**Remote-controlled tracked lawn mower with dozer blade**

**Who needs it, and why**
- Road authorities, water boards and municipalities mow banks where a rider could roll over. The operator must stand clear and steer by radio.
- They buy by tender, scored on price, safety and years of service. This is a mid-priced machine, and cost matters.

**Work**
- Cutting width 800 mm. Cutting height set from the handset, at least from 30 to 130 mm.
- Slopes: 25 degrees without pause, 40 degrees for short climbs and crossings.
- Travel at 2.5 km/h or more, with 2,000 W for travel. The tracks push 1,700 N together without pause, and the front must take that thrust.
- The dozer blade moves loose soil and clippings. It lifts 120 mm clear and reaches 20 mm below the tracks.
- At least 1.5 hours of mowing between stops for energy. Crews carry petrol, and depots have 24 V chargers, so the electrical system is 24 V.

**Safety**
- Blade tips no faster than 96.5 m/s, the mower safety limit.
- An emergency stop or a lost signal stops travel and cutting, and the machine holds on 40 degrees.
- Nothing may be thrown toward the operator, who mostly stands behind.

**Size and surroundings**
- At most 1,450 mm wide, 1,900 mm long and 650 mm high, to fit the crews' trailers and pass under low branches. The handset travels separately.
- At most 350 kg.
- Rain, dust, wet grass, hidden stones and stumps, -10 to 40 °C.
- Wearing parts are changed in the field with hand tools.

**Making**
- 300 a year, by a steel fabrication shop.
- No moulds or casting patterns can be paid back at this volume.

## Design

**What the bank asks for**

I design for 273 kg, a weight of 2,680 N, and estimate rolling resistance on grass at a tenth of the load on the tracks.
- 25 degrees: 2,680 × (0.423 + 0.091) = 1,380 N of track pull.
- 40 degrees: 2,680 × (0.643 + 0.077) = 1,930 N.
- Thrust against an obstacle: 1,700 N at the dozer or bumper.
- Deck aground: the whole weight may rest on the deck's rear hangers, 1,340 N each side.

**Decisions**

1. **Petrol for cutting, electricity for travel.** Cutting takes about 5 kW, so 1.5 hours need 7.5 kWh. In 12 kg lead batteries of 480 Wh that is 188 kg, over half the mass limit. A hydrostatic drive would need oil hoses to follow a lifting engine, or a belt that does. I let a 452 cc engine turn the cutter and belt a 1.4 kW generator. Two 12 V, 40 Ah batteries in series give 24 V.

2. **The cutter hangs between the tracks.** The deck is 873 mm long. Ahead of the tracks it would leave 1,027 mm of the length limit for tracks and dozer together. Between them it fits: the deck reaches 419 mm from the middle and the tracks begin at 462. The price is that the cut ends 242 mm inside the tracks' outer edge, so the mower cannot trim along a wall.

3. **The engine rides on the deck.** On the frame, its belt would have to follow 130 mm of lift. On the deck, the crankshaft carries the cutter directly and no spindle is needed. At 2,280 rpm and 400 mm radius the tips run at 95.5 m/s. Two swinging blades give way to stones. Each pulls 7.6 kN, which a hardened bush takes in a reamed seat, so the screw only clamps.

4. **Upright gearmotors beside the batteries.** In-line motors at the sprockets' height would lie below the bay's floor, open to wet grass and stones. On a size 63 worm gearbox the motor stands upright above the floor, in the 243 mm between battery and side plate.

   | Per side | Needed | Available |
   |---|---|---|
   | 25 degrees | 79 N m | 99 N m rated (3.18 × 40 × 0.78) |
   | 40 degrees | 111 N m | 158 N m peak |
   | Holding at 40 degrees | 99 N m | 160 N m (4 N m brake × 40) |

   The sprocket's working radius is 114.6 mm, so rated pull is 2 × 99 / 0.1146 = 1,730 N. A 6205 bearing sits 38.5 mm from the sprocket's plane, which keeps bending in the 25 mm shaft low. At peak the hub key sees 12.6 kN over 24 × 3 mm, or 176 MPa.

5. **Track beams that guide and tension.** Each folded 4 mm channel holds three bottom rollers and the idler; a welded fork carries the top roller. Two jack screws move the idler 40 mm back for fitting the track and 20 ahead for tension. Turning at rated torque with the nose against a stump puts 2 × 865 × 0.552 / 0.886, or about 1,100 N, sideways on the idler, so the beam is S355. At peak torque it is 1,720 N. Each arm of the idler's fork takes half of that 130 mm from its narrowest section, or 112 N m, which would put 680 MPa in the bare 4 mm sheet. A 20 × 6 mm rib welded along the outside of each arm brings this to about 130 MPa.

6. **A parallelogram lifts the deck.** One pivot would tilt the cut. Four cranks with 190 mm arms keep it level from 19 to 151 mm. The moving mass of about 85 kg needs 85 × 9.81 × 0.19 = 158 N m; two 3,000 N actuators on at least 67 mm give 402. With the deck fully raised and aground, each tie rod pushes 1,340 × 179 / 67 = 3.6 kN. At 24 × 8 mm it buckles at 10.5 kN. Each actuator must hold the same 3.6 kN. A 1,500 N type would lift the deck, but this is over twice its working force, so I take one that holds 6 kN.

7. **A closed skirt toward the operator.** Sides and rear reach 5 mm below the blades. Only the front has a mouth for grass, behind a slit rubber flap. The front half stands 35 mm ahead, which keeps the flap clear of the blades when it bends inward.

8. **A dozer held by a self-locking screw.** With the blade fully down, 1,700 N at the lowest corners of its edge acts 264 mm below the hinge: 449 N m. On the actuator's shortest lever of 125 mm that is 3.6 kN, against 4 kN driving and 8 kN holding. The bumper is one bent tube with two posts on a plate, bolted through sleeves so that the front bar cannot crush.

9. **A tank that drains to its middle.** The floor falls at 22 degrees from both ends, so the outlet stays covered on moderate cross slopes. The raised ends leave room for the cable glands.

10. **One stop for everything.** The receiver's stop contact and a latching stop switch on the rear cover, in series, feed all relay coils. With the handset's switch alone, somebody beside the machine would have to find the rocker switch or the breaker to stop it. When either opens, the traction contactor drops, the brakes close and the ignition is earthed, without the processor. Ten glands seal the IP66 control box.

**How the shop makes it**
- Frame, bumper and dozer: sawn tube, one bent tube and laser-cut plate, MIG welded and powder coated. A jig locates the frame's pieces.
- Brackets, deck, tank and covers: laser-cut and bent or rolled sheet, mostly of 2 to 4 mm. The tank is TIG welded.
- Cranks, lugs, fork ribs and tie rods: flat laser-cut plate of 6 or 8 mm.
- Rollers and idlers: turned acetal. Shafts, hubs and bushes: turned steel.
- Sprockets and dozer blade: laser-cut wear plate. Cutter blades: laser cut, bent, hardened and ground.
- Bought: tracks, engine, generator, gearmotors, actuators, batteries, controllers, radio, bearings and fasteners.

**Cables and hoses**
- Traction current runs through a breaker and contactor to one 50 A controller per side.
- Leads leave the bay through six glands; those of the actuators are tied along the rails. Engine leads, generator lead and fuel hose hang in loops for the deck's travel.

**Order of assembly**
1. Weld and coat the frame; fit bushes, glands and tank.
2. Fit the wheels, then gearmotors, shafts and sprockets. Lay the tracks on with the idlers back.
3. Fit cranks, actuators and tie rods.
4. Build engine, generator, belt and cutter onto the deck on a bench, then hang it from four bolts.
5. Fit batteries, the clamp with its electronics, and the cover.
6. Bolt on the bumper, hinge the dozer, pair the handset.

**Service**
- Once the cutter is off, a hatch under the deck uncovers both pulleys; the belt is tightened from above.
- Two screws hold each gearbox alone, so its axle housing comes off separately.
- Six screws free the cover, whose leads have slack.

**Check against the brief**

The model that follows still lacks changes called for below: a stronger engine with a brake, a moving fuel pick-up and a rain flap over the panel. They hold up the release.
- Cut 800 mm, height 19 to 151 mm: met.
- 25 degrees without pause: met on torque, up to 343 kg. At full speed the motors then give 2 × 79 × 7.85 / 0.78 = 1.6 kW, more than the 1.4 kW generator; how long the batteries can add the rest is to be tested. Cutting and generator together take 5 + 1.4 = 6.4 kW before losses, but the engine is rated at 6.2 kW (26 N m): missed at full load, so a stronger one is needed.
- 40 degrees: met on torque, as a short overload. Sideways, the centre of gravity would have to lie above about 745 mm to tip it, and the whole machine is lower. Grip, stability on a climb and engine lubrication are to be tested.
- Speed 3.2 km/h, travel power 2 × 1,000 W: met. Pull 1,730 N: not shown, since 1,700 N needs a gearbox efficiency of 0.77 and 0.78 is my estimate; its maker must confirm it. Front structure under that thrust: to be tested.
- Dozer 143 mm clear, at least 29 mm below the tracks: met.
- 24 V: met for travel and control, missed for the starter. The engine starts from its own 12 V battery, which it charges itself; the buyer must be asked to allow that, or a 24 V starter fitted. Tip speed 95.5 m/s: open, as 2,304 rpm already reaches the limit; the governor must be set so that its tolerance stays below.
- Width 1,301 mm over the bumper, length 1,680 mm, height 585 mm over the aerial: met.
- Mass 273 kg: met. The finished machine may weigh nearer 310 kg and is to be weighed.
- 1.5 hours: to be tested. Six litres at about 3.2 litres an hour give 1.9 hours at full load, but on a 40 degree cross slope some 1.7 litres cannot reach the outlet, which leaves 1.3 hours. The tank needs a pick-up that follows the fuel.
- Stop and hold: met for travel on brake torque, 160 N m against 99; grip is to be tested. Missed for the cutter: with no clutch or brake it runs down by itself after a stop, and for how long is to be tested. The engine must get a flywheel brake that springs on when the stop contact opens; whether the stronger engine can be bought with one, and how soon it then stops the blades, is to be settled.
- Thrown objects, weather and field service: to be tested. The panel's breaker, rocker switch and gauge have no seal against rain, so a flap must cover them first.
- 300 a year without moulds or patterns: met. Price: not costed. Years of service: the lives of tracks, gearboxes and batteries are still to be worked out.

Other trade-offs: the deck has no skids. Aground, it pulls on each lift actuator with about 3.6 kN, more than its working force but within the 6 kN that it holds. Still open: the sprockets stand open to debris; if stones jam them in tests, they need a guard.

design.py (build123d, millimetres) builds the pieces and their assembly, and ends with product, the parts list, where each made piece names the folder of its shop programs. Its other words: bodies: what moves as one, the first standing still; joins: how the copies of a body hold; joints: a tree, each at 0 in the pose drawn; stops: copies that meet at the end of a range; loops: pins that close a linkage; couples: gears, screws, belts and cables; rolls: how it runs on the floor; cables: drawn only; order: each copy with the way it comes from, and how far; show: about six seconds of the product at work; along: threaded on before the wire is fixed; digs: goes into the ground; yearly: how many are made in a year; spec: the ratings, loads, sizes and flows of such a product; drives: what moves each axis. Part 1 of 4:

FILE: design.py
"""Remote-controlled tracked slope mower, 800 mm cut, with loop bumper and dozer blade."""
import functools
import math

from build123d import *

# x to the right, y forward from the rear face of the cover, z up from the floor. Of a pair, copy 1 is the left one.
SIDES = (-1, 1)
UP = (Align.CENTER, Align.CENTER, Align.MIN)
DOWN = (Align.CENTER, Align.CENTER, Align.MAX)

# Stock; sheet is bent with an inside radius of one thickness, plate with 1.5
THIN, SHEET, HEAVY, PLATE, THICK = 2, 3, 4, 6, 8
TUBE, TUBE_WALL, TUBE_R = 50, 2.5, 4
STRUT_W, STRUT_H = 50, 30
CLEAR = {4: 4.5, 6: 6.6, 8: 9, 10: 11, 12: 13}  # holes for screws
PIN_HOLE = {10: 10.3, 12: 12.3}  # holes for pins and pivot bolts
HEX = {6: (10, 4, 5.2, 7), 8: (13, 5.3, 6.8, 9.2), 10: (16, 6.4, 8.4, 11.4), 12: (18, 7.5, 10.8, 14.4)}  # flats, head, nut, lock nut
WASHERS = {6: (6.4, 12, 1.6), 10: (10.5, 20, 2)}  # ISO 7089
SHIM, WELD_NUT, FLANGE_NUT = (10.1, 16, 1), (14, 6.5), (26, 12, 16.1)  # DIN 988, DIN 929 M8, DIN 6926 M12
PIN_D, PIN_END = 10, 4.5  # ISO 2341 B: from the cross hole to the end
END_PLAY, SEAT_PLAY = 0.5, 0.75  # beside what turns, round a battery
FORK_PLAY = 0.4  # lets an axle or a sleeve into its coated fork; the bolts draw the fork shut

# Rear cover and panel
COVER_W, COVER_TOP, COVER_FRONT, COVER_HEM = 900, 530, 280, 290
FACET_RUN, FACET_DROP = 75, 85
COVER_SCREW_XS, TOP_SCREW_Y, LOW_SCREW_Z = (-365, 0, 365), 267, 307
PANEL_ROW = 47  # up the facet
GAUGE_X, ROCKER_X, PORT_X, BREAKER_X = -119, 25, 106, 194
GAUGE_CUT, ROCKER_CUT, PORT_HOLE, BREAKER_CUT = (58.5, 28.5), (22, 28.5), 22, (58, 49)
ESTOP_X, ESTOP_HOLE, ESTOP_THREAD, ESTOP_DEPTH = -200, 22.3, 22, 38  # the emergency stop switch, and its depth behind the panel's face
PANEL = Plane(origin=(0, 0, COVER_TOP - FACET_DROP), x_dir=(1, 0, 0), z_dir=(0, -FACET_DROP, FACET_RUN))
BREAKER_W, BREAKER_NOSE, BREAKER_PROUD = 54, 45, 5  # three poles of 18 to DIN 43880
BREAKER_H, BREAKER_SHOULDER, BREAKER_TERMINAL, BREAKER_SEAT, BREAKER_BACK = 81, 11.5, 40, 55.5, 61  # its body, and depths behind the panel
DIN_RAIL, BRACKET_W, BRACKET_FOOT, BRACKET_STUD, STUD_FLANGE = (35, 1.5), 60, 28, 45, 7.5  # EN 60715

# Rear bay
BAY_W, BAY_BOTTOM, SIDE_T = 890, 90, 5
BAY_IN = BAY_W / 2 - SIDE_T
BAY_BACK = THIN + SHEET
REAR_PLATE_TOP = 330
ARCH_FOOT, ARCH_KNEE, ARCH_HEAD, ARCH_TOP = 300, 112, 214, 228
DRAIN_HOLES = ((-350, 108), (-336, 108))
FLOOR_Z, BULKHEAD_Y, FLANGE_Y = 232, 250, 283  # top of the floor, front of the bulkhead
MOTOR_WELL_X, MOTOR_WELL_Y = 333, (101, 205)  # just round the motor, over its gearbox

# Frame
RAIL_X, RAIL_Z, RAIL_END, BAR_Y = 360, 285, 1040, 1105
RAIL_START = BULKHEAD_Y + TUBE
RAIL_TOP = RAIL_Z + TUBE / 2
CORNER = BAR_Y - RAIL_END
BAR_END = RAIL_X - CORNER
CORNER_L = CORNER * math.sqrt(2)
MITRE = 22.5
STRUT_YS, STRUT_FOOT_Z = (420, 960), 100
STUB_Y, STUB_Z = 350, 115
GLAND_D, GLAND_Z = 16, 345  # M16 x 1.5, one for each cable that leaves the bay
GLAND_SIZES = {12: (15, 16.7, 22, 6.6), 16: (19, 21.2, 25, 10.2)}  # flats, cap, length, bore
GLANDS = {"aerial": -415, "dozer": -385, "left lift": -355, "generator": 275, "engine": 305, "right lift": 355}
RAIL_CABLE_D, CABLE_TIES = 6, ((-1, 470), (-1, 760), (-1, 1015), (1, 470))  # side, y

# Rubber track 180 x 72 x 39 and running gear
TRACK_X, TRACK_W, LINKS = 552, 180, 39
CARCASS, TREAD, CORD = 14, 16, 6.6
GUIDE_GAP, GUIDE_W, GUIDE_H = 23, 65, 20
TRACK_T = CARCASS + TREAD
SPROCKET_Y, SPROCKET_Z, TEETH = 95, 148, 10
SPROCKET_SEAT, SPROCKET_ROOT, SPROCKET_TIP, SPROCKET_T = 108, 102, 118, 12
ROLLER_D, IDLER_D, WHEEL_W, WHEEL_WAIST, WHEEL_BORE = 100, 160, 110, 70, 40
WAIST_DEPTH = GUIDE_H + 2
ROLLER_YS, ROLLER_Z = (295, 590, 885), TRACK_T + ROLLER_D / 2
TOP_ROLLER = (500, 204)
IDLER = (1181, TRACK_T + IDLER_D / 2)
ROLLERS = [*((y, ROLLER_Z) for y in ROLLER_YS), TOP_ROLLER]
WHEEL_BEARING = (20, 47, 14)  # 6204
WHEEL_SEAT_D, AXLE_SEAT_D = 48, 20.01
RING_WAVE = 0.65  # a tolerance ring's free height: 0.3 tight in its seat, so that it still grips when the acetal has grown by 0.19 at 60 C
AXLE_COLLAR_D, AXLE_COLLAR_L, AXLE_THREAD = 26, 70, 26
CIRCLIP_GROOVE, CIRCLIP_SLOT, CIRCLIP_T = 50.5, 1.85, 1.75  # DIN 472 48
WHEEL_SHOULDER, CIRCLIP_Z = AXLE_COLLAR_L / 2 - 0.1, AXLE_COLLAR_L / 2 + WHEEL_BEARING[2] + 0.1  # from the wheel's middle
BEAM_IN, BEAM_TOP, BEAM_BOTTOM = 116, 148, 58
BEAM_BEND_R, BEAM_RELIEF = 2 * HEAVY, 16  # inside radius for S355; radius of the relief where the idler's fork leaves the web
IDLER_BACK, IDLER_AHEAD = 40, 20  # back to fit the track, ahead to take it up
BEAM_START, WEB_END, AXLE_L = 240, IDLER[0] - IDLER_BACK - IDLER_D / 2 - 6, BEAM_IN - FORK_PLAY
BEAM_OUT = BEAM_IN / 2 + HEAVY
BEAM_X = TRACK_X - BEAM_OUT
FORK_L = 50
FORK_RIB, FORK_RIB_Z = (20, IDLER[0] - ROLLER_YS[-1] - 20, 6), BEAM_BOTTOM + 8  # stiffens an arm of the idler's fork; runs below strut, lug and axle block
BLOCK, BLOCK_T = 40, 20
JACK_OFF, JACK_LUG_Y, JACK_L = 13, IDLER[0] - IDLER_BACK - 41, 90
STRUT_RUN, STRUT_RISE = BEAM_X - RAIL_X, RAIL_Z - TUBE / 2 - STRUT_FOOT_Z
STRUT_L, STRUT_ANGLE = math.hypot(STRUT_RUN, STRUT_RISE), math.degrees(math.atan2(STRUT_RISE, STRUT_RUN))
STUB_L = BEAM_X - BAY_W / 2

# Track drive, size 63 worm gearbox: bore 25, key 8, spigot 80, eight M8 on 95
GEAR_W, GEAR_HUB_L, GEAR_CENTRES, GEAR_RATIO = 106, 112, 63, 40
GEAR_CASE, GEAR_FLANGE_Z, MOTOR_W, MOTOR_L, BRAKE_L = (174, 144), 95, 86, 190, 34
GEAR_X = BAY_IN - GEAR_W / 2
GEAR_PILOT, GEAR_SPIGOT, GEAR_PCD, GEAR_THREAD = 80, 79.96, 95, 18  # gearbox and axle housing share one bored pilot in the side plate
HOUSING_SCREW_ANGLES, GEAR_SCREW_ANGLES, GEAR_SCREW_ROOM = (45, 135, 225, 315), (0, 180), 14  # two screws hold the gearbox alone; the housing goes over their heads
SHAFT_D, SHAFT_FIT, SHAFT_SEAT_D, SHAFT_COLLAR_D = 25, 24.97, 25.01, 31
KEY_W, KEY_H, KEY_SUNK, KEY_LS = 8, 7, 4, (63, 32)  # in the gearbox, in the hub
OUTER_BEARING = (25, 52, 15)  # 6205
SEAL_D, SEAL_W, SLEEVE_L = 35, 7, 13  # lip seal 35 x 52 x 7
HUB_FLANGE_D, HUB_FLANGE_T, HUB_SPIGOT_D, HUB_L, HUB_PCD, HUB_BOLTS = 100, 12, 50, 42, 78, 5
HUB_X = TRACK_X - SPROCKET_T / 2 - HUB_FLANGE_T
BEARING_X = HUB_X - SLEEVE_L - OUTER_BEARING[2]
SHAFT_X = GEAR_X - GEAR_HUB_L / 2 + 2
COLLAR_FROM, COLLAR_TO, SHAFT_L = GEAR_HUB_L - 2, BEARING_X - SHAFT_X, HUB_X + HUB_L - 2 - SHAFT_X
KEY_ZS = (COLLAR_FROM / 2, SHAFT_L - KEY_LS[1] / 2 - 5)
SHAFT_THREAD, KEYWAY, END_WASHER_D, END_WASHER_T = 24, 3.3, 44, 8
HOUSING_D, HOUSING_BORE, HOUSING_FLANGE_D, HOUSING_FLANGE_T, HOUSING_SPIGOT = 62, 44, 115, 10, 2
HOUSING_L = HUB_X - 3 - BAY_W / 2
HOUSING_SEAT = HUB_X - 3 - BEARING_X + 1  # the bearing floats; the gearbox locates the shaft

# Deck lift: a parallelogram of four bell cranks
PIVOT_YS = (985, 535)  # front, rear
ARM_L, ARM_DROOP = 190, 14
LIFT_RANGE = (-6.5, 34)  # cutting height 20 to 150
ARM_END = (-ARM_L * math.cos(math.radians(ARM_DROOP)), -ARM_L * math.sin(math.radians(ARM_DROOP)))
TIE_PIN, ROD_AT, ROD_D = (-5, 77), (10, 104), 20  # from the pivot
BOSS_D, BOSS_L, BUSH_D, BUSH_BORE = 25, 63, 18, 16
CRANK_X = RAIL_X - 4  # so that the hanger bolts pass the rails, on a side slope too
PIVOT_SLEEVE_L = BOSS_L + 2 + 2 * END_PLAY
CRANK_GAP = PIVOT_SLEEVE_L + FORK_PLAY
CRANK_IN, CRANK_OUT = CRANK_X - CRANK_GAP / 2 - THICK, CRANK_X + CRANK_GAP / 2 + PLATE
ROD_L = 2 * CRANK_OUT
BRIDGE_D, BRIDGE_BORE = 20, 12
TIE_T, TIE_PIN_L = 8, 100  # the rods push when the deck runs aground
TIE_X = CRANK_OUT + SHIM[2] + TIE_T / 2
TIE_L = PIVOT_YS[0] - PIVOT_YS[1]
PIN_Z = RAIL_Z + TIE_PIN[1]
ACTUATOR_Y = 640
ACTUATOR_L = PIVOT_YS[0] + TIE_PIN[0] - ACTUATOR_Y
EYE_W, EYE_HOLE, EYE_PIN_L = 18, 10.2, 45
LUG_OFF = EYE_W / 2 + END_PLAY + THICK / 2
SPACER_L = (CRANK_GAP - EYE_W) / 2 - END_PLAY

# Deck and cutter, about the crankshaft
ENGINE_Y, CUT_Z, CUT_D = 707, 40, 800
DECK_R, DECK_TOP, DECK_HOLE = 419, 105, 56
DECK_STRETCH = 35  # the front half stands so far ahead that the flap, bent flat, stays outside the blades
SKIRT_R, SKIRT_BOTTOM, SKIRT_ARC, MOUTH_ARC, MOUTH_Z = 412, CUT_Z - 5, 179.8, 70, 72
SKIRT_H = DECK_TOP - HEAVY - SKIRT_BOTTOM
FLAP_ARC, FLAP_TOP, FLAP_SLIT_W, FLAP_BOLT_Z = 76, 99, 2, 87
FLAP_H, FLAP_SLIT = FLAP_TOP - SKIRT_BOTTOM, MOUTH_Z - SKIRT_BOTTOM
FLAP_BOLT_ANGLES, FLAP_SLIT_ANGLES = (-32, -16, 0, 16, 32), (-24, -8, 8, 24)
HANGER_BUSH_D, HANGER_BUSH_L, HANGER_BUSH_HEAD = 14, PLATE + 2 * END_PLAY, (22, 2)
RIB_X = CRANK_IN - HANGER_BUSH_HEAD[1] - HANGER_BUSH_L / 2
RUNNING_PLAY = 0.3  # of a bush in a laser-cut hole
HANGER_YS, HANGER_Z = [y + ARM_END[0] for y in PIVOT_YS], RAIL_Z + ARM_END[1]
PEDESTAL_H, PEDESTAL_W, PEDESTAL_FOOT, PEDESTAL_YS = 55, 270, 36, (-350, 140)
PEDESTAL_BOLTS = [(s * (PEDESTAL_W / 2 + 22), y) for s in SIDES for y in (-310, -100, 115)]
MOUNT_Z = DECK_TOP + PEDESTAL_H
ENGINE_PCD, ENGINE_H = 254, 275
CRANK_D, CRANK_KEY, CRANK_SHOULDER, CRANK_L = 25.4, 6.35, 12, 100  # 1 inch shaft, 1/4 key, 7/16-20 end
PULLEY_D, GENERATOR_PULLEY_D, PULLEY_L, BELT_DROP, BELT_CENTRES = 140, 71, 32, 25, 247  # cogged V-belt AX 800
GENERATOR_BOLT, NUT_STRIP = 60, (20, 140, 10)
BELT_FITTING, BELT_TAKE_UP = 20, 25  # the generator's travel toward the engine, and away from it
BELT_HATCH = ((0, 0, 100), (0, -BELT_CENTRES - 13, 60))  # x, y, radius
HATCH_LAP, HATCH_BOLTS = 26, [(s * x, y) for s in SIDES for x, y in ((80, 80), (94, -130), (52, -312))]
GENERATOR_Y = ENGINE_Y - BELT_CENTRES
BLADE_T, BLADE_W, BLADE_PIVOT, BLADE_EDGE, BLADE_BEVEL = 4, 60, 245, 90, 28
BLADE_DROP, BLADE_CRANK = 12, 25  # the edge runs so far below the root, so that every bolt head stays above the cut
BLADE_L = round(math.sqrt((CUT_D / 2) ** 2 - (BLADE_W / 2) ** 2)) - BLADE_PIVOT
WING_L, WING_W, WING_ANGLE, WING_R = 70, 38, 35, 10
BLADE_BUSH_D, BLADE_BUSH_L, BLADE_BUSH_HEAD = 25, BLADE_T + 2 * END_PLAY, (36, 6)
BLADE_SEAT_D, BLADE_SPIGOT = 18, (17.9, 7)  # the bush's spigot takes the blade's pull; the screw only clamps
SUNK_HEAD, COUNTERSINK = (26.9, 7.44), 27.5  # ISO 10642 M12
BLADE_SWING = (-116.7, 185)  # until its wing meets the carrier
CARRIER_T, CARRIER_Z, CARRIER_BOLT = 8, CUT_Z + BLADE_DROP + BLADE_T + END_PLAY, 38
CUTTER_HUB_D, CUTTER_SPIGOT, CUTTER_FLANGE_T = 45, (40, CARRIER_T + 0.5), 12
CUTTER_HUB_Z = CARRIER_Z + CARRIER_T
CUTTER_HUB_L = MOUNT_Z - CRANK_SHOULDER - PULLEY_L - CUTTER_HUB_Z
STARTER_BATTERY, LID_LAP, TERMINAL = (87, 175, 130), 1, (30, 105)  # YTX15L-BS; x and z of its terminals
STOOL_X, STOOL_Y, STOOL_H, STOOL_LEG, STOOL_LIP = 256, 826, 153, 76, 22
STOOL_W, STOOL_L = STARTER_BATTERY[0] + 2 * (SEAT_PLAY - LID_LAP + HEAVY), STARTER_BATTERY[1] + 2 * SEAT_PLAY
SHIELD_H, SHIELD_LEAN = 105, 3  # of the stool's inner lip
HOOK_W, HOOK_LIP, HOOK_BOLT, HOOK_SLIDE = 30, 18, 28, 8  # its bolt lies below the stool's top
SOLENOID_Z, SOLENOID_BOLT, FUSE_Z = 72, 29, 22  # on the stool's rear leg

# Fuel tank, 6 litres
TANK_XS, TANK_BACK, TANK_D = (-370, 415), 290, 62
TANK_H, TANK_TIP_H, SUMP_W, OUTLET_X = 210, 60, 60, sum(TANK_XS) / 2  # its floor falls at 22 degrees to a sump in the middle, for work across a bank
TANK_FLOOR = [(TANK_XS[0], -TANK_TIP_H), (OUTLET_X - SUMP_W / 2, -TANK_H), (OUTLET_X + SUMP_W / 2, -TANK_H), (TANK_XS[1], -TANK_TIP_H)]
TANK_TAB = (-74, 34, 12)  # middle, width, reach
TANK_END_H, TANK_FOOT_W, TANK_FOOT_H, TANK_BOLT_IN, TANK_BOLT_ZS = 100, 40, 64, 22, (-18, 18)
TANK_BOLTS = [(x - s * TANK_BOLT_IN, COVER_TOP - TANK_END_H / 2 + z) for s, x in zip(SIDES, TANK_XS) for z in TANK_BOLT_ZS]
NECK_X, NECK_D, NECK_BORE, NECK_THREAD, NECK_H, NECK_THREAD_L, NECK_RELIEF = -334, 45, 34, 42, 23, 10, 4
OUTLET_D, OUTLET_L, OUTLET_THREAD = 24, 16, 14
TAP_RING, TAP_THREAD_L = (14.2, 20, 1.5), 16  # DIN 7603
AERIAL_L, AERIAL_RISE = 150, 31  # the whip, swung back over the cover
AERIAL_TAB, AERIAL_BASE, AERIAL_STUD = 24, 25, (8, 12)  # on the tank's left end
AERIAL_AT = (TANK_XS[0] - SHEET - AERIAL_TAB / 2, 330, 481)

# Bumper and dozer
BUMPER_D, POST_D, BUMPER_WALL, POST_X = 32, 28, 2, 86
BUMPER_PLATE_H, BUMPER_PLATE_T, BUMPER_WING, BUMPER_BOLT_XS = 46, 8, 75, (-265, -135, 135, 265)
CRUSH_D = 16  # tube of the sleeves in the front bar, and of the spacers
BAR_FACE = BAR_Y + TUBE / 2
PLATE_FACE = BAR_FACE + BUMPER_PLATE_T
PLATE_KNEE = BAR_END + 20  # where the plate's face turns back beside the corner tubes
BUMPER_ROOT = (PLATE_KNEE + 21, PLATE_FACE - 21)
BUMPER_PATH = [BUMPER_ROOT, (BUMPER_ROOT[0] + 282, BUMPER_ROOT[1] + 282), (648, 1660), (0, 1328)]
BUMPER_RADII = (200, 64, 48)  # a tight bend at the point of the V in place of a mitre
V_ANGLE = math.degrees(math.atan2(BUMPER_PATH[2][1] - BUMPER_PATH[3][1], BUMPER_PATH[2][0]))
POST_L = BUMPER_PATH[3][1] + POST_X * math.tan(math.radians(V_ANGLE)) - PLATE_FACE  # to the loop's centre line
DOZER_PIVOT, DOZER_RANGE = (1172, 228), (-21, 4)
DOZER_ARM_X, DOZER_ARM, DOZER_ARM_TAIL = 190, 40, 22
CROSS_Y, CROSS_D, CROSS_WALL = 1450, 32, 5
DOZER_CREASE, DOZER_LEAN, DOZER_SWEEP = (1567, 270), 9, 7
DOZER_BEND_R = 3 * HEAVY
DOZER_TOP, DOZER_FOOT, DOZER_H, DOZER_TIP_H = 465, 295, 158, 58  # half widths, heights
DOZER_SLOTS = ((138, 54, 56), (250, 114, 84))  # middle, depth below the top, length
DOZER_PLACE = Location((0, *DOZER_CREASE), (DOZER_LEAN, 0, 0))
DOZER_NORMAL = Vector(-math.sin(math.radians(DOZER_SWEEP)), math.cos(math.radians(DOZER_SWEEP)), 0).rotate(Axis.X, DOZER_LEAN)  # of the right wing
DOZER_ARM_L = (Vector(0, *DOZER_CREASE) - Vector(DOZER_ARM_X, *DOZER_PIVOT)).dot(DOZER_NORMAL) / DOZER_NORMAL.Y
RAM_BASE, RAM_EYE = (1195, 100), (1500, 188)
RAM_D, RAM_ROD_D, RAM_LUG_KNEE = 50, 18, (1172, 222)  # the knee clears the lifted deck
RAM_L = math.dist(RAM_BASE, RAM_EYE)

# Batteries and electrics in the rear bay
BATTERY, BATTERY_X, BATTERY_Y = (197, 165, 170), 98.5, 140
POST_SPAN, POST_Y, POST_H = 75, -65, 6
STOP_L, STOP_LEG = 340, 18
PAD, PAD_R, PAD_T, PAD_SQUEEZE = (100, 100), 6, 10, 3
PAD_X, PAD_Y = 140, -8  # on the clamp
CLAMP_L, CLAMP_Y, CLAMP_FOOT = 148, 168, 34
CLAMP_W, CLAMP_H = 2 * (BATTERY[0] + PAD_T - PAD_SQUEEZE + HEAVY), BATTERY[2] + PAD_T - PAD_SQUEEZE + HEAVY
CLAMP_TOP = FLOOR_Z + CLAMP_H
CLAMP_BOLTS = [(s * (CLAMP_W / 2 + 20), y) for s in SIDES for y in (-61, 61)]
CONTROLLER, CONTROLLER_Z, CONTROLLER_BOLT, SOCKET_L = (100, 96, 48), 98, 58, 10
EAR_T, UNIT_SCREW = 4, 4
BOX, BOX_X, BOX_WALL, BOX_FLOOR, BOX_LID_T, BOX_THREAD = (200, 140, 64), -100, 4, 3, 8, 12
BOX_POSTS = [(s * (BOX[0] / 2 - 8), t * (BOX[1] / 2 - 8)) for s in SIDES for t in SIDES]
BOX_GLAND_D, BOX_WALLS = 12, {"left": ((-1, 0), 43), "right": ((1, 0), 52), "rear": ((0, -1), 34)}  # outward, and the height of its glands
BOX_GLANDS = {"left lift": ("left", 36), "dozer": ("left", 12), "left controller": ("left", -22), "plus": ("rear", -50), "minus": ("rear", -28),
              "engine": ("right", 44), "contactor": ("right", 22), "right lift": ("right", 0), "right controller": ("right", -22), "receiver": ("right", -44)}  # wall, and place along it
BOARD, BOARD_T, BOARD_Z, BOARD_HOLE = (170, 130), 1.6, 10, 3.2
BOARD_HOLES = [(x, t * (BOARD[1] / 2 - 5)) for x in (5 - BOARD[0] / 2, -12, BOARD[0] / 2 - 5) for t in SIDES]
PLUGS = {"supply": (-67, 57), "lifts": (-39, 57), "dozer": (4.5, 57), "contactor": (27, 57), "engine": (53, 57),
         "left controller": (-62, -56), "right controller": (-38, -56), "receiver": (4, -56)}  # the middles of the board's sockets
UNITS = {"Regulator": (60, 25, 48), "Contactor": (160, 25, 32), "Receiver": (55, -50, 30), "Fuse block": (145, -48, 26)}  # x and y on the clamp, half the span of its screws


def polar(r, angle):
    return r * math.cos(math.radians(angle)), r * math.sin(math.radians(angle))


def tangents(circles):
    """For circles (x, y, r) in anticlockwise order: the outward direction, in degrees, of the tangent from each to the next."""
    return [math.degrees(math.atan2(b[1] - a[1], b[0] - a[0]) - math.acos((a[2] - b[2]) / math.dist(a[:2], b[:2]))) for a, b in zip(circles, circles[1:] + circles[:1])]


def wrap(*circles):
    """The face inside a band drawn taut round the circles."""
    ways = tangents(list(circles))
    rim = lambda c, way: Vector(c[:2]) + Vector(polar(c[2], way))
    with BuildSketch(mode=Mode.PRIVATE) as sketch:
        with BuildLine():
            for k, c in enumerate(circles):
                ThreePointArc(rim(c, ways[k - 1]), rim(c, ways[k - 1] + (ways[k] - ways[k - 1]) % 360 / 2), rim(c, ways[k]))
                Line(rim(c, ways[k]), rim(circles[(k + 1) % len(circles)], ways[k]))
        make_face()
    return sketch.sketch


def folded(points, t, r=None):
    """The section of bent sheet: one face runs through the points, and the metal lies to their left."""
    line = [Vector(p) for p in points]
    left = [(b - a).normalized().rotate(Axis.Z, 90) for a, b in zip(line, line[1:])]
    other = [p + (m + n) * (t / (1 + m.dot(n))) for p, m, n in zip(line, left[:1] + left, left + left[-1:])]
    with BuildSketch(mode=Mode.PRIVATE) as sketch:
        Polygon(*line, *other[::-1], align=None)
        for p, q, m, n in zip(line[1:], other[1:], left, left[1:]):
            outer, inner = (p, q) if m.cross(n).Z > 0 else (q, p)
            fillet(sketch.vertices().sort_by_distance(outer)[0], (r or t) + t)
            fillet(sketch.vertices().sort_by_distance(inner)[0], r or t)
    return sketch.sketch


def box_section(w, h):
    with BuildSketch(mode=Mode.PRIVATE) as sketch:
        RectangleRounded(w, h, TUBE_R)
        RectangleRounded(w - 2 * TUBE_WALL, h - 2 * TUBE_WALL, TUBE_R - TUBE_WALL, mode=Mode.SUBTRACT)
    return sketch.sketch


def mitre(x, angle):
    """The saw's plane through a tube along X, facing +X."""
    return Plane(origin=(x, 0, 0), z_dir=(*polar(1, -angle), 0))


def rims(part, *diameters):
    """The circular edges of these diameters."""
    return part.edges().filter_by(GeomType.CIRCLE).filter_by(lambda e: any(abs(2 * e.radius - d) < 0.001 for d in diameters))


# ---------------------------------------------------------------- Frame: MIG welded, powder coated

def make_side_rail():
    with BuildPart() as rail:
        extrude(Plane.YZ * box_section(TUBE, TUBE), amount=RAIL_END - RAIL_START + TUBE)
        split(bisect_by=mitre(RAIL_END - RAIL_START, -MITRE), keep=Keep.BOTTOM)
        with BuildSketch(Plane.XZ):
            with Locations(*[(y - RAIL_START, 0) for y in PIVOT_YS]):
                Circle(BOSS_D / 2)
        extrude(amount=TUBE, both=True, mode=Mode.SUBTRACT)
    return rail.part


def make_corner_tube():
    with BuildPart() as tube:
        extrude(Plane.YZ * box_section(TUBE, TUBE), amount=CORNER_L, both=True)
        split(bisect_by=mitre(CORNER_L / 2, -MITRE), keep=Keep.BOTTOM)
        split(bisect_by=mitre(-CORNER_L / 2, MITRE), keep=Keep.TOP)
    return tube.part


def make_front_bar():
    with BuildPart() as bar:
        extrude(Plane.YZ * box_section(TUBE, TUBE), amount=BAR_END + TUBE, both=True)
        split(bisect_by=mitre(BAR_END, MITRE), keep=Keep.BOTTOM)
        split(bisect_by=mitre(-BAR_END, -MITRE), keep=Keep.TOP)
        with BuildSketch(Plane.XZ):
            with Locations(*[(x, 0) for x in BUMPER_BOLT_XS]):
                Circle(CRUSH_D / 2 + 0.1)
        extrude(amount=TUBE, both=True, mode=Mode.SUBTRACT)
    return bar.part


def make_crush_sleeve():
    with BuildPart() as sleeve:
        Cylinder(CRUSH_D / 2, TUBE)
        Hole(CRUSH_D / 2 - TUBE_WALL)
    return sleeve.part


def make_rear_bar():
    with BuildPart() as bar:
        extrude(Plane.YZ * box_section(TUBE, TUBE), amount=BAY_IN, both=True)
    return bar.part


def make_strut():
    """From under a rail down to a track beam"""
    with BuildPart() as strut:
        extrude(Plane.YZ.offset(-TUBE) * box_section(STRUT_H, STRUT_W), amount=STRUT_L + 2 * TUBE)
        split(bisect_by=mitre(0, 90 - STRUT_ANGLE), keep=Keep.TOP)
        split(bisect_by=mitre(STRUT_L, -STRUT_ANGLE), keep=Keep.BOTTOM)
    return strut.part


def make_stub():
    """Ties a side plate to its track beam"""
    with BuildPart() as stub:
        extrude(Plane.YZ * box_section(STRUT_W, STRUT_H), amount=STUB_L / 2, both=True)
    return stub.part


def make_track_beam():
    idler_y, idler_z = IDLER
    nose_y, nose_r = idler_y + IDLER_AHEAD, BEAM_TOP - HEAVY - BEAM_BEND_R - idler_z
    with BuildPart() as beam:
        section = folded([(BEAM_OUT, BEAM_BOTTOM), (BEAM_OUT, BEAM_TOP), (-BEAM_OUT, BEAM_TOP), (-BEAM_OUT, BEAM_BOTTOM)], HEAVY, BEAM_BEND_R)
        extrude(Plane.XZ.offset(-BEAM_START) * section, amount=nose_y + 2 * nose_r - BEAM_START, dir=(0, 1, 0))
        with BuildSketch(Plane.YZ) as side:  # the web ends before the idler; the flanges run on at their full depth as a fork
            Polygon((BEAM_START, BEAM_BOTTOM + 14), (BEAM_START + 14, BEAM_BOTTOM), (idler_y, BEAM_BOTTOM), (nose_y, idler_z + nose_r),
                    (WEB_END, idler_z + nose_r), (WEB_END, BEAM_TOP + 1), (BEAM_START, BEAM_TOP + 1), align=None)
            add(wrap((nose_y, idler_z, nose_r), (idler_y, BEAM_BOTTOM + nose_r, nose_r)))
            with Locations((WEB_END + BEAM_RELIEF, idler_z + nose_r)):
                Circle(BEAM_RELIEF, mode=Mode.SUBTRACT)
            with Locations((idler_y + (IDLER_AHEAD - IDLER_BACK) / 2, idler_z)):
                SlotCenterToCenter(IDLER_BACK + IDLER_AHEAD, CLEAR[12], mode=Mode.SUBTRACT)
            with Locations(*ROLLERS[:-1]):
                Circle(CLEAR[12] / 2, mode=Mode.SUBTRACT)
        extrude(amount=BEAM_IN, both=True, mode=Mode.INTERSECT)
    return beam.part


def make_roller_fork():
    """Carries the top roller"""
    rise = TOP_ROLLER[1] - BEAM_TOP
    with BuildPart() as fork:
        extrude(Plane.XZ * folded([(-BEAM_OUT, rise + FORK_L), (-BEAM_OUT, 0), (BEAM_OUT, 0), (BEAM_OUT, rise + FORK_L)], HEAVY), amount=FORK_L / 2, both=True)
        with BuildSketch(Plane.YZ):
            with Locations((0, rise)):
                Circle(FORK_L / 2)
                Rectangle(FORK_L, rise + 1, align=(Align.CENTER, Align.MAX))
                Circle(CLEAR[12] / 2, mode=Mode.SUBTRACT)
        extrude(amount=BEAM_IN, both=True, mode=Mode.INTERSECT)
    return fork.part


def make_tension_lug():
    with BuildPart() as lug:
        with BuildSketch() as outline:
            Rectangle(2 * JACK_OFF, BLOCK, align=(Align.MIN, Align.CENTER))
            fillet(outline.vertices().group_by(Axis.X)[-1], 8)
            with Locations((JACK_OFF, 0)):
                Circle(CLEAR[10] / 2, mode=Mode.SUBTRACT)
        extrude(amount=PLATE / 2, both=True)
    return lug.part


def make_fork_rib():
    """Keeps an arm of the idler's fork from bending sideways in a jammed turn"""
    with BuildPart() as rib:
        Box(*FORK_RIB)
    return rib.part


def make_axle_block():
    with BuildPart() as block:
        Box(BLOCK, BLOCK, BLOCK_T, align=UP)
        Hole(CLEAR[12] / 2)
    return block.part


def make_pivot_boss():
    with BuildPart() as boss:
        Cylinder(BOSS_D / 2 - 0.1, BOSS_L)
        Hole(BUSH_D / 2)
        chamfer(boss.edges().filter_by(GeomType.CIRCLE), 0.5)
    return boss.part


def make_pivot_sleeve():
    """The pivot bolt clamps it between two plates, and it turns in the bushes"""
    with BuildPart() as sleeve:
        Cylinder(BUSH_BORE / 2 - 0.01, PIVOT_SLEEVE_L)
        chamfer(sleeve.edges().filter_by(GeomType.CIRCLE), 0.6)
        Hole(PIN_HOLE[10] / 2)
    return sleeve.part


def make_actuator_lug():
    rise = PIN_Z - RAIL_TOP
    with BuildPart() as lug:
        with BuildSketch():
            add(wrap((0, 0, 12), (-26, -rise - 6, 12), (0, -rise - 6, 12)))
            split(bisect_by=Plane.XZ.offset(rise), keep=Keep.BOTTOM)
            Circle(PIN_HOLE[10] / 2, mode=Mode.SUBTRACT)
        extrude(amount=THICK / 2, both=True)
    return lug.part


def make_side_plate(pilot=GEAR_PILOT):
    top, nose = COVER_TOP - THIN - 0.5, STUB_Y + STRUT_W / 2 + 8
    with BuildPart() as plate:
        with BuildSketch():
            Polygon((BAY_BACK, BAY_BOTTOM), (nose, BAY_BOTTOM), (nose, STUB_Z + 25), (RAIL_START + 6, RAIL_Z - 32), (RAIL_START + 6, RAIL_TOP + 6), (FLANGE_Y, RAIL_TOP + 30),
                    (FLANGE_Y, top), (FACET_RUN + 2, top), (BAY_BACK, COVER_TOP - FACET_DROP + 1), align=None)
            with Locations((SPROCKET_Y, SPROCKET_Z)):
                Circle(pilot / 2, mode=Mode.SUBTRACT)
                with Locations(*[polar(GEAR_PCD / 2, a) for a in HOUSING_SCREW_ANGLES + GEAR_SCREW_ANGLES]):
                    Circle(CLEAR[8] / 2, mode=Mode.SUBTRACT)
            with Locations((140, 400)):  # cooling slots beside the motor
                with GridLocations(20, 90, 8, 2):
                    SlotOverall(70, 8, rotation=90, mode=Mode.SUBTRACT)
        extrude(amount=SIDE_T / 2, both=True)
    return plate.part


def make_rear_plate():
    with BuildPart() as plate:
        with BuildSketch() as outline:
            Polygon((0, ARCH_TOP), (ARCH_HEAD, ARCH_TOP), (ARCH_FOOT - 5, ARCH_KNEE), (ARCH_FOOT, BAY_BOTTOM), (BAY_W / 2, BAY_BOTTOM), (BAY_W / 2, REAR_PLATE_TOP), (0, REAR_PLATE_TOP), align=None)
            fillet(outline.vertices().sort_by_distance((ARCH_HEAD, ARCH_TOP))[0], 50)
            fillet(outline.vertices().sort_by_distance((ARCH_FOOT, BAY_BOTTOM))[0], 3)
            mirror(about=Plane.YZ)
            with Locations(*[(x, LOW_SCREW_Z) for x in COVER_SCREW_XS], *DRAIN_HOLES):
                Circle(CLEAR[8] / 2, mode=Mode.SUBTRACT)
        extrude(amount=SHEET)
    return plate.part


def make_bay_floor():
    """Floor, bulkhead and the flange for the cover's screws"""
    back, top = BULKHEAD_Y - SHEET, COVER_TOP - THIN
    with BuildPart() as floor:
        extrude(Plane.YZ * folded([(BAY_BACK, FLOOR_Z - SHEET), (BULKHEAD_Y, FLOOR_Z - SHEET), (BULKHEAD_Y, top - SHEET), (FLANGE_Y, top - SHEET)], SHEET), amount=BAY_IN, both=True)
        with BuildSketch(Plane.XY.offset(FLOOR_Z)):
            with Locations(*[(s * BAY_IN, sum(MOTOR_WELL_Y) / 2) for s in SIDES]):
                RectangleRounded(2 * (BAY_IN - MOTOR_WELL_X), MOTOR_WELL_Y[1] - MOTOR_WELL_Y[0], 6)
            with Locations(*[(x, CLAMP_Y + y) for x, y in CLAMP_BOLTS]):
                Circle(CLEAR[8] / 2)
        extrude(amount=-SHEET, mode=Mode.SUBTRACT)
        with BuildSketch(Plane.XZ.offset(-back)):
            with Locations(*[(x, GLAND_Z) for x in GLANDS.values()]):
                Circle(GLAND_D / 2 + 0.2)
            with Locations(*TANK_BOLTS):
                Circle(CLEAR[8] / 2)
        extrude(amount=-SHEET, mode=Mode.SUBTRACT)
        with Locations(*[(x, TOP_SCREW_Y, top) for x in COVER_SCREW_XS]):
            Hole(CLEAR[8] / 2, SHEET)
    return floor.part


def make_battery_stop():
    with BuildPart() as stop:
        with BuildSketch():
            Rectangle(STOP_L, STOP_LEG, align=(Align.CENTER, Align.MIN))
        extrude(amount=PLATE / 2, both=True)
    return stop.part


def make_rear_cover():
    with BuildPart() as cover:
        extrude(Plane.YZ * folded([(COVER_FRONT, COVER_TOP), (FACET_RUN, COVER_TOP), (0, COVER_TOP - FACET_DROP), (0, COVER_HEM)], THIN), amount=COVER_W / 2, both=True)
        with BuildSketch(PANEL):
            for x, cut in ((GAUGE_X, GAUGE_CUT), (ROCKER_X, ROCKER_CUT), (BREAKER_X, BREAKER_CUT)):
                with Locations((x, PANEL_ROW)):
                    Rectangle(*cut)
            with Locations((PORT_X, PANEL_ROW)):
                Circle(PORT_HOLE / 2)
            with Locations((ESTOP_X, PANEL_ROW)):
                Circle(ESTOP_HOLE / 2)
        extrude(amount=-THIN, mode=Mode.SUBTRACT)
        with Locations(*[(x, TOP_SCREW_Y, COVER_TOP) for x in COVER_SCREW_XS], *[Location((x, 0, LOW_SCREW_Z), (90, 0, 0)) for x in COVER_SCREW_XS]):
            Hole(CLEAR[10] / 2, THIN)
        fillet(cover.edges().filter_by(Axis.Z).group_by(Axis.Y)[-1] + cover.edges().filter_by(Axis.Y).group_by(Axis.Z)[0], 3)
    return cover.part


def make_breaker_bracket():
    """A hat on two studs behind the panel; its crown is the rail that the breaker clips on"""
    (w, t), half, foot = DIN_RAIL, BRACKET_W / 2, BRACKET_W / 2 + BRACKET_FOOT
    with BuildPart() as bracket:
        extrude(Plane.XZ * folded([(foot, -THIN), (half, -THIN), (half, -BREAKER_SEAT), (-half, -BREAKER_SEAT), (-half, -THIN), (-foot, -THIN)], t), amount=w / 2, both=True)
        with GridLocations(2 * BRACKET_STUD, 0, 2, 1):
            Hole((STUD_FLANGE + 0.5) / 2)
    return bracket.part


# ---------------------------------------------------------------- Running gear and track drive

def wheel(d):
    """Two rims that straddle the track's guide teeth"""
    with BuildPart() as part:
        Cylinder(d / 2, WHEEL_W)
        with BuildSketch(Plane.XZ):
            with Locations((d / 2, 0)):
                Rectangle(2 * WAIST_DEPTH, WHEEL_WAIST)
        revolve(axis=Axis.Z, mode=Mode.SUBTRACT)
        Hole(WHEEL_BORE / 2)
        for turn in (0, 180):
            with Locations(Rotation(turn, 0, 0) * Pos(0, 0, WHEEL_SHOULDER)):
                Cylinder(WHEEL_SEAT_D / 2, WHEEL_W, align=UP, mode=Mode.SUBTRACT)
            with Locations(Rotation(turn, 0, 0) * Pos(0, 0, CIRCLIP_Z)):
                Cylinder(CIRCLIP_GROOVE / 2, CIRCLIP_SLOT, align=UP, mode=Mode.SUBTRACT)
        for edges, size in ((rims(part, d).group_by(Axis.Z), 2), (rims(part, WHEEL_SEAT_D).group_by(Axis.Z), 1)):
            chamfer(edges[0] + edges[-1], size)
    return part.part


def make_roller():
    return wheel(ROLLER_D)


def make_idler():
    return wheel(IDLER_D)


def make_wheel_axle():
    with BuildPart() as axle:
        Cylinder(AXLE_SEAT_D / 2, AXLE_L)
        Cylinder(AXLE_COLLAR_D / 2, AXLE_COLLAR_L)
        chamfer([e for e in rims(axle, AXLE_SEAT_D) if abs(e.arc_center.Z) > AXLE_L / 2 - 1], 1)
        for turn in (0, 180):
            with Locations(Rotation(turn, 0, 0) * Pos(0, 0, AXLE_L / 2)):
                Hole(12 / 2, AXLE_THREAD)
                Hole(10.2 / 2, AXLE_THREAD + 6)
    return axle.part


def make_sprocket():
    with BuildPart() as sprocket:
        with BuildSketch():
            Circle(SPROCKET_TIP)
            with PolarLocations(0, TEETH, 180 / TEETH):
                add(wrap((SPROCKET_ROOT + 11, 0, 11), (SPROCKET_ROOT + 51, 0, 30)), mode=Mode.SUBTRACT)
            Circle(HUB_SPIGOT_D / 2 + 0.15, mode=Mode.SUBTRACT)
            with PolarLocations(HUB_PCD / 2, HUB_BOLTS):
                Circle(CLEAR[10] / 2, mode=Mode.SUBTRACT)
            with PolarLocations(0, HUB_BOLTS, 180 / HUB_BOLTS):  # windows between five spokes
                add(wrap((*polar(64, 0), 14), (*polar(76, -13), 12), (*polar(76, 13), 12)), mode=Mode.SUBTRACT)
        extrude(amount=SPROCKET_T / 2, both=True)
    return sprocket.part


def make_sprocket_hub():
    with BuildPart() as hub:
        Cylinder(HUB_FLANGE_D / 2, HUB_FLANGE_T, align=UP)
        Cylinder(HUB_SPIGOT_D / 2, HUB_L, align=UP)
        Hole(SHAFT_D / 2)
        chamfer(rims(hub, SHAFT_D, HUB_FLANGE_D) + rims(hub, HUB_SPIGOT_D).group_by(Axis.Z)[-1], 0.5)
        Box(SHAFT_D / 2 + KEYWAY, KEY_W, HUB_L, align=(Align.MIN, Align.CENTER, Align.MIN), mode=Mode.SUBTRACT)  # DIN 6885 keyway
        with PolarLocations(HUB_PCD / 2, HUB_BOLTS):
            Hole(10 / 2)
    return hub.part


def make_drive_shaft():
    with BuildPart() as shaft:
        Cylinder(SHAFT_FIT / 2, SHAFT_L, align=UP)
        chamfer(shaft.edges().filter_by(GeomType.CIRCLE), 1)
        with Locations((0, 0, COLLAR_FROM)):
            Cylinder(SHAFT_COLLAR_D / 2, COLLAR_TO - COLLAR_FROM, align=UP)
        with Locations((0, 0, COLLAR_TO)):
            Cylinder(SHAFT_SEAT_D / 2, OUTER_BEARING[2], align=UP)
        with BuildSketch(Plane.YZ.offset(SHAFT_D / 2 - KEY_SUNK)):
            for z, length in zip(KEY_ZS, KEY_LS):
                with Locations((0, z)):
                    SlotOverall(length, KEY_W, rotation=90)
        extrude(amount=KEY_H, mode=Mode.SUBTRACT)
        for end in (Location((0, 0, SHAFT_L)), Rotation(180, 0, 0)):
            with Locations(end):
                Hole(10 / 2, SHAFT_THREAD)
                Hole(8.5 / 2, SHAFT_THREAD + 5)
    return shaft.part


def make_axle_housing():
    with BuildPart() as housing:
        Cylinder(HOUSING_D / 2, HOUSING_L, align=UP)
        Cylinder(HOUSING_FLANGE_D / 2, HOUSING_FLANGE_T, align=UP)
        Cylinder(GEAR_SPIGOT / 2, HOUSING_SPIGOT, align=DOWN)
        with Locations((0, 0, HOUSING_L)):
            CounterBoreHole(HOUSING_BORE / 2, OUTER_BEARING[1] / 2, HOUSING_SEAT)
        chamfer(housing.faces().sort_by(Axis.Z)[-1].edges() + rims(housing, HOUSING_FLANGE_D) + rims(housing, GEAR_SPIGOT).group_by(Axis.Z)[0], 0.5)
        for angles, d in ((HOUSING_SCREW_ANGLES, CLEAR[8]), (GEAR_SCREW_ANGLES, GEAR_SCREW_ROOM)):
            with Locations(*[polar(GEAR_PCD / 2, a) for a in angles]):
                Hole(d / 2)
    return housing.part


def make_end_washer():
    with BuildPart() as washer:
        Cylinder(END_WASHER_D / 2, END_WASHER_T, align=UP)
        Hole(11.5 / 2)
    return washer.part


def make_seal_sleeve():
    """Clamps the bearing's inner ring; the lip seal runs on it"""
    with BuildPart() as sleeve:
        Cylinder(SEAL_D / 2, SLEEVE_L, align=UP)
        chamfer(sleeve.edges().filter_by(GeomType.CIRCLE), 1.5)
        Hole(SHAFT_D / 2)
    return sleeve.part


# ---------------------------------------------------------------- Deck lift

def lift_plate(arm, rod):
    """A plate on a pivot: the lever with the pin, an eye for the cross rod, an arm to the deck."""
    with BuildPart() as plate:
        with BuildSketch() as outline:
            add(wrap((0, 0, 20), (*ROD_AT, 16), (*TIE_PIN, 15)) if rod else wrap((0, 0, 20), (*TIE_PIN, 16)))
            if arm:
                add(wrap((0, 0, 20), (*ARM_END, 16)))
                fillet(outline.vertices().sort_by_distance((-21, 15))[0], 15)
            with Locations((0, 0), TIE_PIN, *[ARM_END] * arm):
                Circle(PIN_HOLE[10] / 2, mode=Mode.SUBTRACT)
            if rod:
                with Locations(ROD_AT):
                    Circle(ROD_D / 2 + 0.1, mode=Mode.SUBTRACT)
        extrude(amount=(THICK if arm else PLATE) / 2, both=True)
    return plate.part


def make_front_crank():
    return lift_plate(arm=True, rod=True)


def make_front_lever():
    return lift_plate(arm=False, rod=True)


def make_rear_crank():
    return lift_plate(arm=True, rod=False)


def make_rear_lever():
    return lift_plate(arm=False, rod=False)


def make_cross_rod():
    with BuildPart() as rod:
        Cylinder(ROD_D / 2, ROD_L)
    return rod.part


def make_crank_bridge():
    """Joins a rear crank to its lever over the rail"""
    with BuildPart() as bridge:
        Cylinder(BRIDGE_D / 2, CRANK_GAP)
        Hole(BRIDGE_BORE / 2)
    return bridge.part


def make_tie_rod():
    with BuildPart() as rod:
        with BuildSketch():
            SlotCenterToCenter(TIE_L, 24)
            with GridLocations(TIE_L, 0, 2, 1):
                Circle(PIN_HOLE[10] / 2, mode=Mode.SUBTRACT)
        extrude(amount=TIE_T / 2, both=True)
    return rod.part


def make_eye_spacer():
    """Two keep an actuator's eye in the middle of its pin"""
    with BuildPart() as spacer:
        Cylinder(CRUSH_D / 2, SPACER_L, align=UP)
        Hole(CRUSH_D / 2 - TUBE_WALL)
    return spacer.part


# ---------------------------------------------------------------- Deck and cutter

def make_deck_plate():
    with BuildPart() as deck:
        with BuildSketch():
            add(wrap((0, 0, DECK_R), (0, DECK_STRETCH, DECK_R)))
            add(wrap(*BELT_HATCH), mode=Mode.SUBTRACT)
            with Locations(*PEDESTAL_BOLTS, *HATCH_BOLTS):
                Circle(CLEAR[8] / 2, mode=Mode.SUBTRACT)
        extrude(amount=-HEAVY)
    return deck.part


def make_belt_cover():
    """Shuts the hatch through which the belt is changed from below"""
    with BuildPart() as cover:
        with BuildSketch():
            add(wrap(*[(x, y, r + HATCH_LAP) for x, y, r in BELT_HATCH]))
            Circle(DECK_HOLE / 2, mode=Mode.SUBTRACT)
            with Locations(*HATCH_BOLTS):
                Circle(CLEAR[8] / 2, mode=Mode.SUBTRACT)
        extrude(amount=-SHEET)
    return cover.part


def curtain(r, t, h, arc):
    """A strip of height h that hangs from z = 0, rolled about Z with its middle on +X."""
    with BuildPart(mode=Mode.PRIVATE) as strip:
        with BuildSketch(Plane.XZ.rotated((0, 0, -arc / 2))):
            with Locations((r, 0)):
                Rectangle(t, h, align=(Align.MIN, Align.MAX))
        revolve(axis=Axis.Z, revolution_arc=arc)
    return strip.part


def radial(r, angle, z):
    return Location(Plane(origin=(*polar(r, angle), z), x_dir=(*polar(1, angle + 90), 0), z_dir=(*polar(1, angle), 0)))


def make_deck_skirt():
    """The front half"""
    top = DECK_TOP - HEAVY
    with BuildPart() as skirt:
        add(curtain(SKIRT_R, SHEET, SKIRT_H, SKIRT_ARC))
        with Locations((0, 0, MOUTH_Z - top)):  # the mouth that lets the grass through
            add(curtain(SKIRT_R - 5, SHEET + 10, SKIRT_H, MOUTH_ARC), mode=Mode.SUBTRACT)
        with Locations(*[radial(SKIRT_R, a, FLAP_BOLT_Z - top) for a in FLAP_BOLT_ANGLES]):
            Hole(CLEAR[6] / 2, 10)
    return skirt.part


def make_rear_skirt():
    """Shut all round to below the blades, toward the operator; its straight ends reach the front half"""
    with BuildPart() as skirt:
        add(curtain(SKIRT_R, SHEET, SKIRT_H, 180))
        with GridLocations(0, 2 * SKIRT_R + SHEET, 1, 2):
            Box(DECK_STRETCH, SHEET, SKIRT_H, align=(Align.MAX, Align.CENTER, Align.MAX))
    return skirt.part


def make_debris_flap():
    with BuildPart() as flap:
        add(curtain(SKIRT_R + SHEET, HEAVY, FLAP_H, FLAP_ARC))
        with Locations(*[radial(SKIRT_R + SHEET, a, -FLAP_H) for a in FLAP_SLIT_ANGLES]):
            Box(FLAP_SLIT_W, 2 * FLAP_SLIT, 20, mode=Mode.SUBTRACT)
        with Locations(*[radial(SKIRT_R + SHEET, a, FLAP_BOLT_Z - FLAP_TOP) for a in FLAP_BOLT_ANGLES]):
            Hole(CLEAR[6] / 2, 10)
    return flap.part


def make_hanger_rib():
    """Stiffens the deck and hangs it on a front and a rear crank"""
    front, rear = (y - ENGINE_Y for y in HANGER_YS)
    rise, reach = HANGER_Z - DECK_TOP, 265
    with BuildPart() as rib:
        with BuildSketch():
            Polygon((-reach, 0), (reach, 0), (reach, 12), (front + 50, 45), (-reach, 45), align=None)
            add(wrap((front, rise, 16), (front - 10, 24, 22), (front + 10, 24, 22)))
            add(wrap((rear, rise, 16), (-reach + 12, 24, 22), (-reach + 45, 24, 20)))
            with Locations((front, rise), (rear, rise)):
                Circle((HANGER_BUSH_D + RUNNING_PLAY) / 2, mode=Mode.SUBTRACT)
        extrude(amount=PLATE / 2, both=True)
    return rib.part


def make_pedestal():
    """Carries engine and generator, and shuts in the belt"""
    half, foot, (rear, front) = PEDESTAL_W / 2, PEDESTAL_W / 2 + PEDESTAL_FOOT, PEDESTAL_YS
    sole, hem = HEAVY - PEDESTAL_H, 2 - PEDESTAL_H
    with BuildPart() as pedestal:
        extrude(Plane.XZ.offset(-rear) * folded([(foot, sole), (half, sole), (half, 0), (-half, 0), (-half, sole), (-foot, sole)], HEAVY), amount=front - rear, dir=(0, 1, 0))
        extrude(Plane.YZ * folded([(front + 12, hem), (front + 12, 0), (rear - 12, 0), (rear - 12, hem)], HEAVY), amount=half - 3 * HEAVY, both=True)
        with BuildSketch():
            Circle(40)
            with PolarLocations(ENGINE_PCD / 2, 4, 45):
                Circle(CLEAR[10] / 2)
            with Locations((0, -BELT_CENTRES + (BELT_FITTING - BELT_TAKE_UP) / 2)):  # the generator slides back to tighten the belt
                SlotCenterToCenter(BELT_FITTING + BELT_TAKE_UP, 84, rotation=90)
                with GridLocations(2 * GENERATOR_BOLT, 2 * GENERATOR_BOLT, 2, 2):
                    SlotCenterToCenter(BELT_FITTING + BELT_TAKE_UP, CLEAR[8], rotation=90)
        extrude(amount=-HEAVY, mode=Mode.SUBTRACT)
        with Locations(*PEDESTAL_BOLTS):
            Hole(CLEAR[8] / 2)
    return pedestal.part


def make_nut_strip():
    """Slides under the pedestal, so that the belt is tightened from above"""
    with BuildPart() as strip:
        Box(*NUT_STRIP, align=DOWN)
        with GridLocations(0, 2 * GENERATOR_BOLT, 1, 2):
            Hole(8 / 2)
    return strip.part

def make_battery_stool():
    """Its inner lip runs on as a heat shield against the muffler, and leans off the battery to let air between."""
    half, side, seat, lip = STOOL_L / 2, STOOL_W / 2, STOOL_H - HEAVY, STOOL_H + STOOL_LIP
    shield = Plane(origin=(-side, 0, seat), x_dir=(0, 1, 0), z_dir=Vector(1, 0, 0).rotate(Axis.Y, -SHIELD_LEAN))
    with BuildPart() as stool:
        extrude(Plane.YZ * folded([(half, 0), (half, STOOL_H), (-half, STOOL_H), (-half, 0)], HEAVY), amount=STOOL_LEG / 2, both=True)
        extrude(Plane.XZ * folded([Vector(-side, seat) + polar(SHIELD_H, 90 + SHIELD_LEAN), (-side, seat), (side, seat), (side, lip)], HEAVY), amount=half - 3 * HEAVY, both=True)
        with BuildSketch(shield):
            with Locations((0, SHIELD_H)):
                RectangleRounded(STOOL_L, SHIELD_H - 3 * HEAVY, 2 * HEAVY, align=(Align.CENTER, Align.MAX))
        extrude(amount=HEAVY)
        with Locations(Location((0, 0, STOOL_H - HOOK_BOLT), (90, 0, 0))):
            Hole(CLEAR[6] / 2, STOOL_L)
        for span, z, d in ((SOLENOID_BOLT, SOLENOID_Z, CLEAR[6]), (UNITS["Fuse block"][2], FUSE_Z, UNIT_SCREW)):
            with Locations(*[Location((s * span, -half, z), (90, 0, 0)) for s in SIDES]):
                Hole(d / 2, HEAVY)
    return stool.part


def make_battery_hook():
    """Is pushed down on the starter battery's lid, and bolted to the stool through its slot"""
    top = HOOK_BOLT + STARTER_BATTERY[2]
    with BuildPart() as hook:
        extrude(Plane.YZ * folded([(0, -HOOK_W / 2), (0, top), (HOOK_LIP, top)], SHEET), amount=HOOK_W / 2, both=True)
        with BuildSketch(Plane.XZ):
            SlotCenterToCenter(HOOK_SLIDE, CLEAR[6], rotation=90)
        extrude(amount=SHEET, mode=Mode.SUBTRACT)
    return hook.part


def make_cutter_hub():
    with BuildPart() as hub:
        Cylinder(CUTTER_HUB_D / 2, CUTTER_HUB_L, align=UP)
        Cylinder(HUB_FLANGE_D / 2, CUTTER_FLANGE_T, align=UP)
        Cylinder(CUTTER_SPIGOT[0] / 2, CUTTER_SPIGOT[1], align=DOWN)
        Hole(CRANK_D / 2)
        chamfer(rims(hub, CRANK_D, HUB_FLANGE_D) + rims(hub, CUTTER_HUB_D).group_by(Axis.Z)[-1] + rims(hub, CUTTER_SPIGOT[0]).group_by(Axis.Z)[0], 0.5)
        Box(CRANK_D / 2 + KEYWAY, CRANK_KEY, 4 * CUTTER_HUB_L, align=(Align.MIN, Align.CENTER, Align.CENTER), mode=Mode.SUBTRACT)
        with GridLocations(2 * CARRIER_BOLT, 0, 2, 1):
            Hole(10 / 2)
    return hub.part


def make_blade_carrier():
    with BuildPart() as carrier:
        with BuildSketch():
            add(wrap((BLADE_PIVOT, 0, 28), (0, 0, 50)))
            mirror(about=Plane.YZ)
            Circle(CUTTER_SPIGOT[0] / 2 + 0.15, mode=Mode.SUBTRACT)
            with GridLocations(2 * CARRIER_BOLT, 0, 2, 1):
                Circle(CLEAR[10] / 2, mode=Mode.SUBTRACT)
            with GridLocations(2 * BLADE_PIVOT, 0, 2, 1):
                Circle(BLADE_SEAT_D / 2, mode=Mode.SUBTRACT)
        extrude(amount=CARRIER_T)
    return carrier.part


def make_blade_blank():
    """The blade before its edge is ground: it turns clockwise, and the wing on its trailing side lifts the grass."""
    half, slope = BLADE_W / 2, BLADE_DROP / math.tan(math.radians(BLADE_CRANK))
    with BuildPart() as blade:
        extrude(Plane.XZ * folded([(-BLADE_W, BLADE_DROP), (half, BLADE_DROP), (half + slope, 0), (BLADE_L, 0)], BLADE_T, WING_R), amount=BLADE_W, both=True)
        with BuildSketch():
            Circle(half)
            Rectangle(BLADE_L, BLADE_W, align=(Align.MIN, Align.CENTER))
            Circle((BLADE_BUSH_D + RUNNING_PLAY) / 2, mode=Mode.SUBTRACT)
        extrude(amount=2 * BLADE_DROP, both=True, mode=Mode.INTERSECT)
        run, rise = polar(WING_W, WING_ANGLE)
        extrude(Plane.YZ.offset(BLADE_L - WING_L - 8) * folded([(0, 0), (half + 8, 0), (half + 8 + run, rise)], BLADE_T, WING_R), amount=WING_L, dir=(1, 0, 0))
    return blade.part


def make_blade():
    half = BLADE_W / 2
    with BuildPart() as blade:
        add(make_blade_blank())
        with BuildSketch(Plane.YZ.offset(BLADE_L - BLADE_EDGE)):
            Polygon((-half, 0), (-half + BLADE_T / math.tan(math.radians(BLADE_BEVEL)), BLADE_T), (-half, BLADE_T), align=None)
        extrude(amount=BLADE_EDGE, dir=(1, 0, 0), mode=Mode.SUBTRACT)
    return blade.part


def make_blade_bush():
    """A blade swings on it, and its head shields the sunk screw"""
    (head_d, head_t), (spigot_d, spigot_l) = BLADE_BUSH_HEAD, BLADE_SPIGOT
    with BuildPart() as bush:
        Cylinder(head_d / 2, head_t, align=DOWN)
        Cylinder(BLADE_BUSH_D / 2, BLADE_BUSH_L, align=UP)
        Cylinder(spigot_d / 2, BLADE_BUSH_L + spigot_l, align=UP)
        chamfer(bush.faces().sort_by(Axis.Z)[0].edges() + bush.faces().sort_by(Axis.Z)[-1].edges(), 0.5)
        with Locations(Location((0, 0, -head_t), (180, 0, 0))):
            CounterSinkHole(PIN_HOLE[12] / 2, COUNTERSINK / 2, counter_sink_angle=90)
    return bush.part


def make_hanger_bush():
    """A bolt clamps it, and a hanger rib turns on it"""
    with BuildPart() as bush:
        Cylinder(HANGER_BUSH_D / 2, HANGER_BUSH_L, align=UP)
        Cylinder(HANGER_BUSH_HEAD[0] / 2, HANGER_BUSH_HEAD[1], align=DOWN)
        chamfer(bush.faces().sort_by(Axis.Z)[0].edges() + bush.faces().sort_by(Axis.Z)[-1].edges(), 0.4)
        Hole(PIN_HOLE[10] / 2)
    return bush.part


# ---------------------------------------------------------------- Fuel tank: TIG welded, about its rear upper edge

def tank_wall(top):
    """The outline of the back or the front, from the floor up to this height."""
    with BuildSketch(mode=Mode.PRIVATE) as wall:
        Polygon(*TANK_FLOOR, (TANK_XS[1], top), (TANK_XS[0], top), align=None)
    return Plane.XZ * wall.sketch


def make_tank_top():
    """With the back wall."""
    left, right = TANK_XS
    with BuildPart() as top:
        extrude(Plane.YZ.offset(left) * folded([(TANK_D, 0), (0, 0), (0, -TANK_H)], THIN), amount=right - left, dir=(1, 0, 0))
        extrude(tank_wall(0), amount=TANK_D, dir=(0, 1, 0), mode=Mode.INTERSECT)
        with BuildSketch():
            with Locations((TANK_TAB[0], TANK_D)):
                RectangleRounded(TANK_TAB[1], 2 * TANK_TAB[2], 4)
        extrude(amount=-THIN)
        with Locations((NECK_X, TANK_D / 2)):
            Hole(NECK_BORE / 2, THIN)
    return top.part


def make_tank_front():
    with BuildPart() as front:
        extrude(tank_wall(-THIN), amount=THIN, dir=(0, -1, 0))
    return front.part


def make_tank_bottom():
    """A strip between back and front"""
    with BuildPart() as bottom:
        extrude(Plane.XZ.offset(-THIN) * folded(TANK_FLOOR, THIN), amount=TANK_D - 2 * THIN, dir=(0, 1, 0))
        with Locations((OUTLET_X, TANK_D / 2, THIN - TANK_H)):
            Hole(OUTLET_THREAD / 2 + 1, THIN)
    return bottom.part


def make_tank_end():
    """Shuts the tank, and runs back as a foot to the bulkhead."""
    reach = TANK_BACK - BULKHEAD_Y
    with BuildPart() as end:
        extrude(folded([(-TANK_FOOT_W, -reach), (SHEET, -reach), (SHEET, 0)], SHEET), amount=TANK_FOOT_H / 2, both=True)
        Box(SHEET, TANK_D, TANK_END_H, align=(Align.MIN, Align.MIN, Align.CENTER))
        with Locations(*[Location((-TANK_BOLT_IN, -reach, z), (90, 0, 0)) for z in TANK_BOLT_ZS]):
            Hole(CLEAR[8] / 2, SHEET)
    return end.part


def make_aerial_tab():
    """Stands out from the tank's left end"""
    with BuildPart() as tab:
        with BuildSketch() as outline:
            Rectangle(AERIAL_TAB, AERIAL_TAB)
            fillet(outline.vertices().group_by(Axis.X)[0], 6)
            Circle(CLEAR[AERIAL_STUD[0]] / 2, mode=Mode.SUBTRACT)
        extrude(amount=-SHEET)
    return tab.part
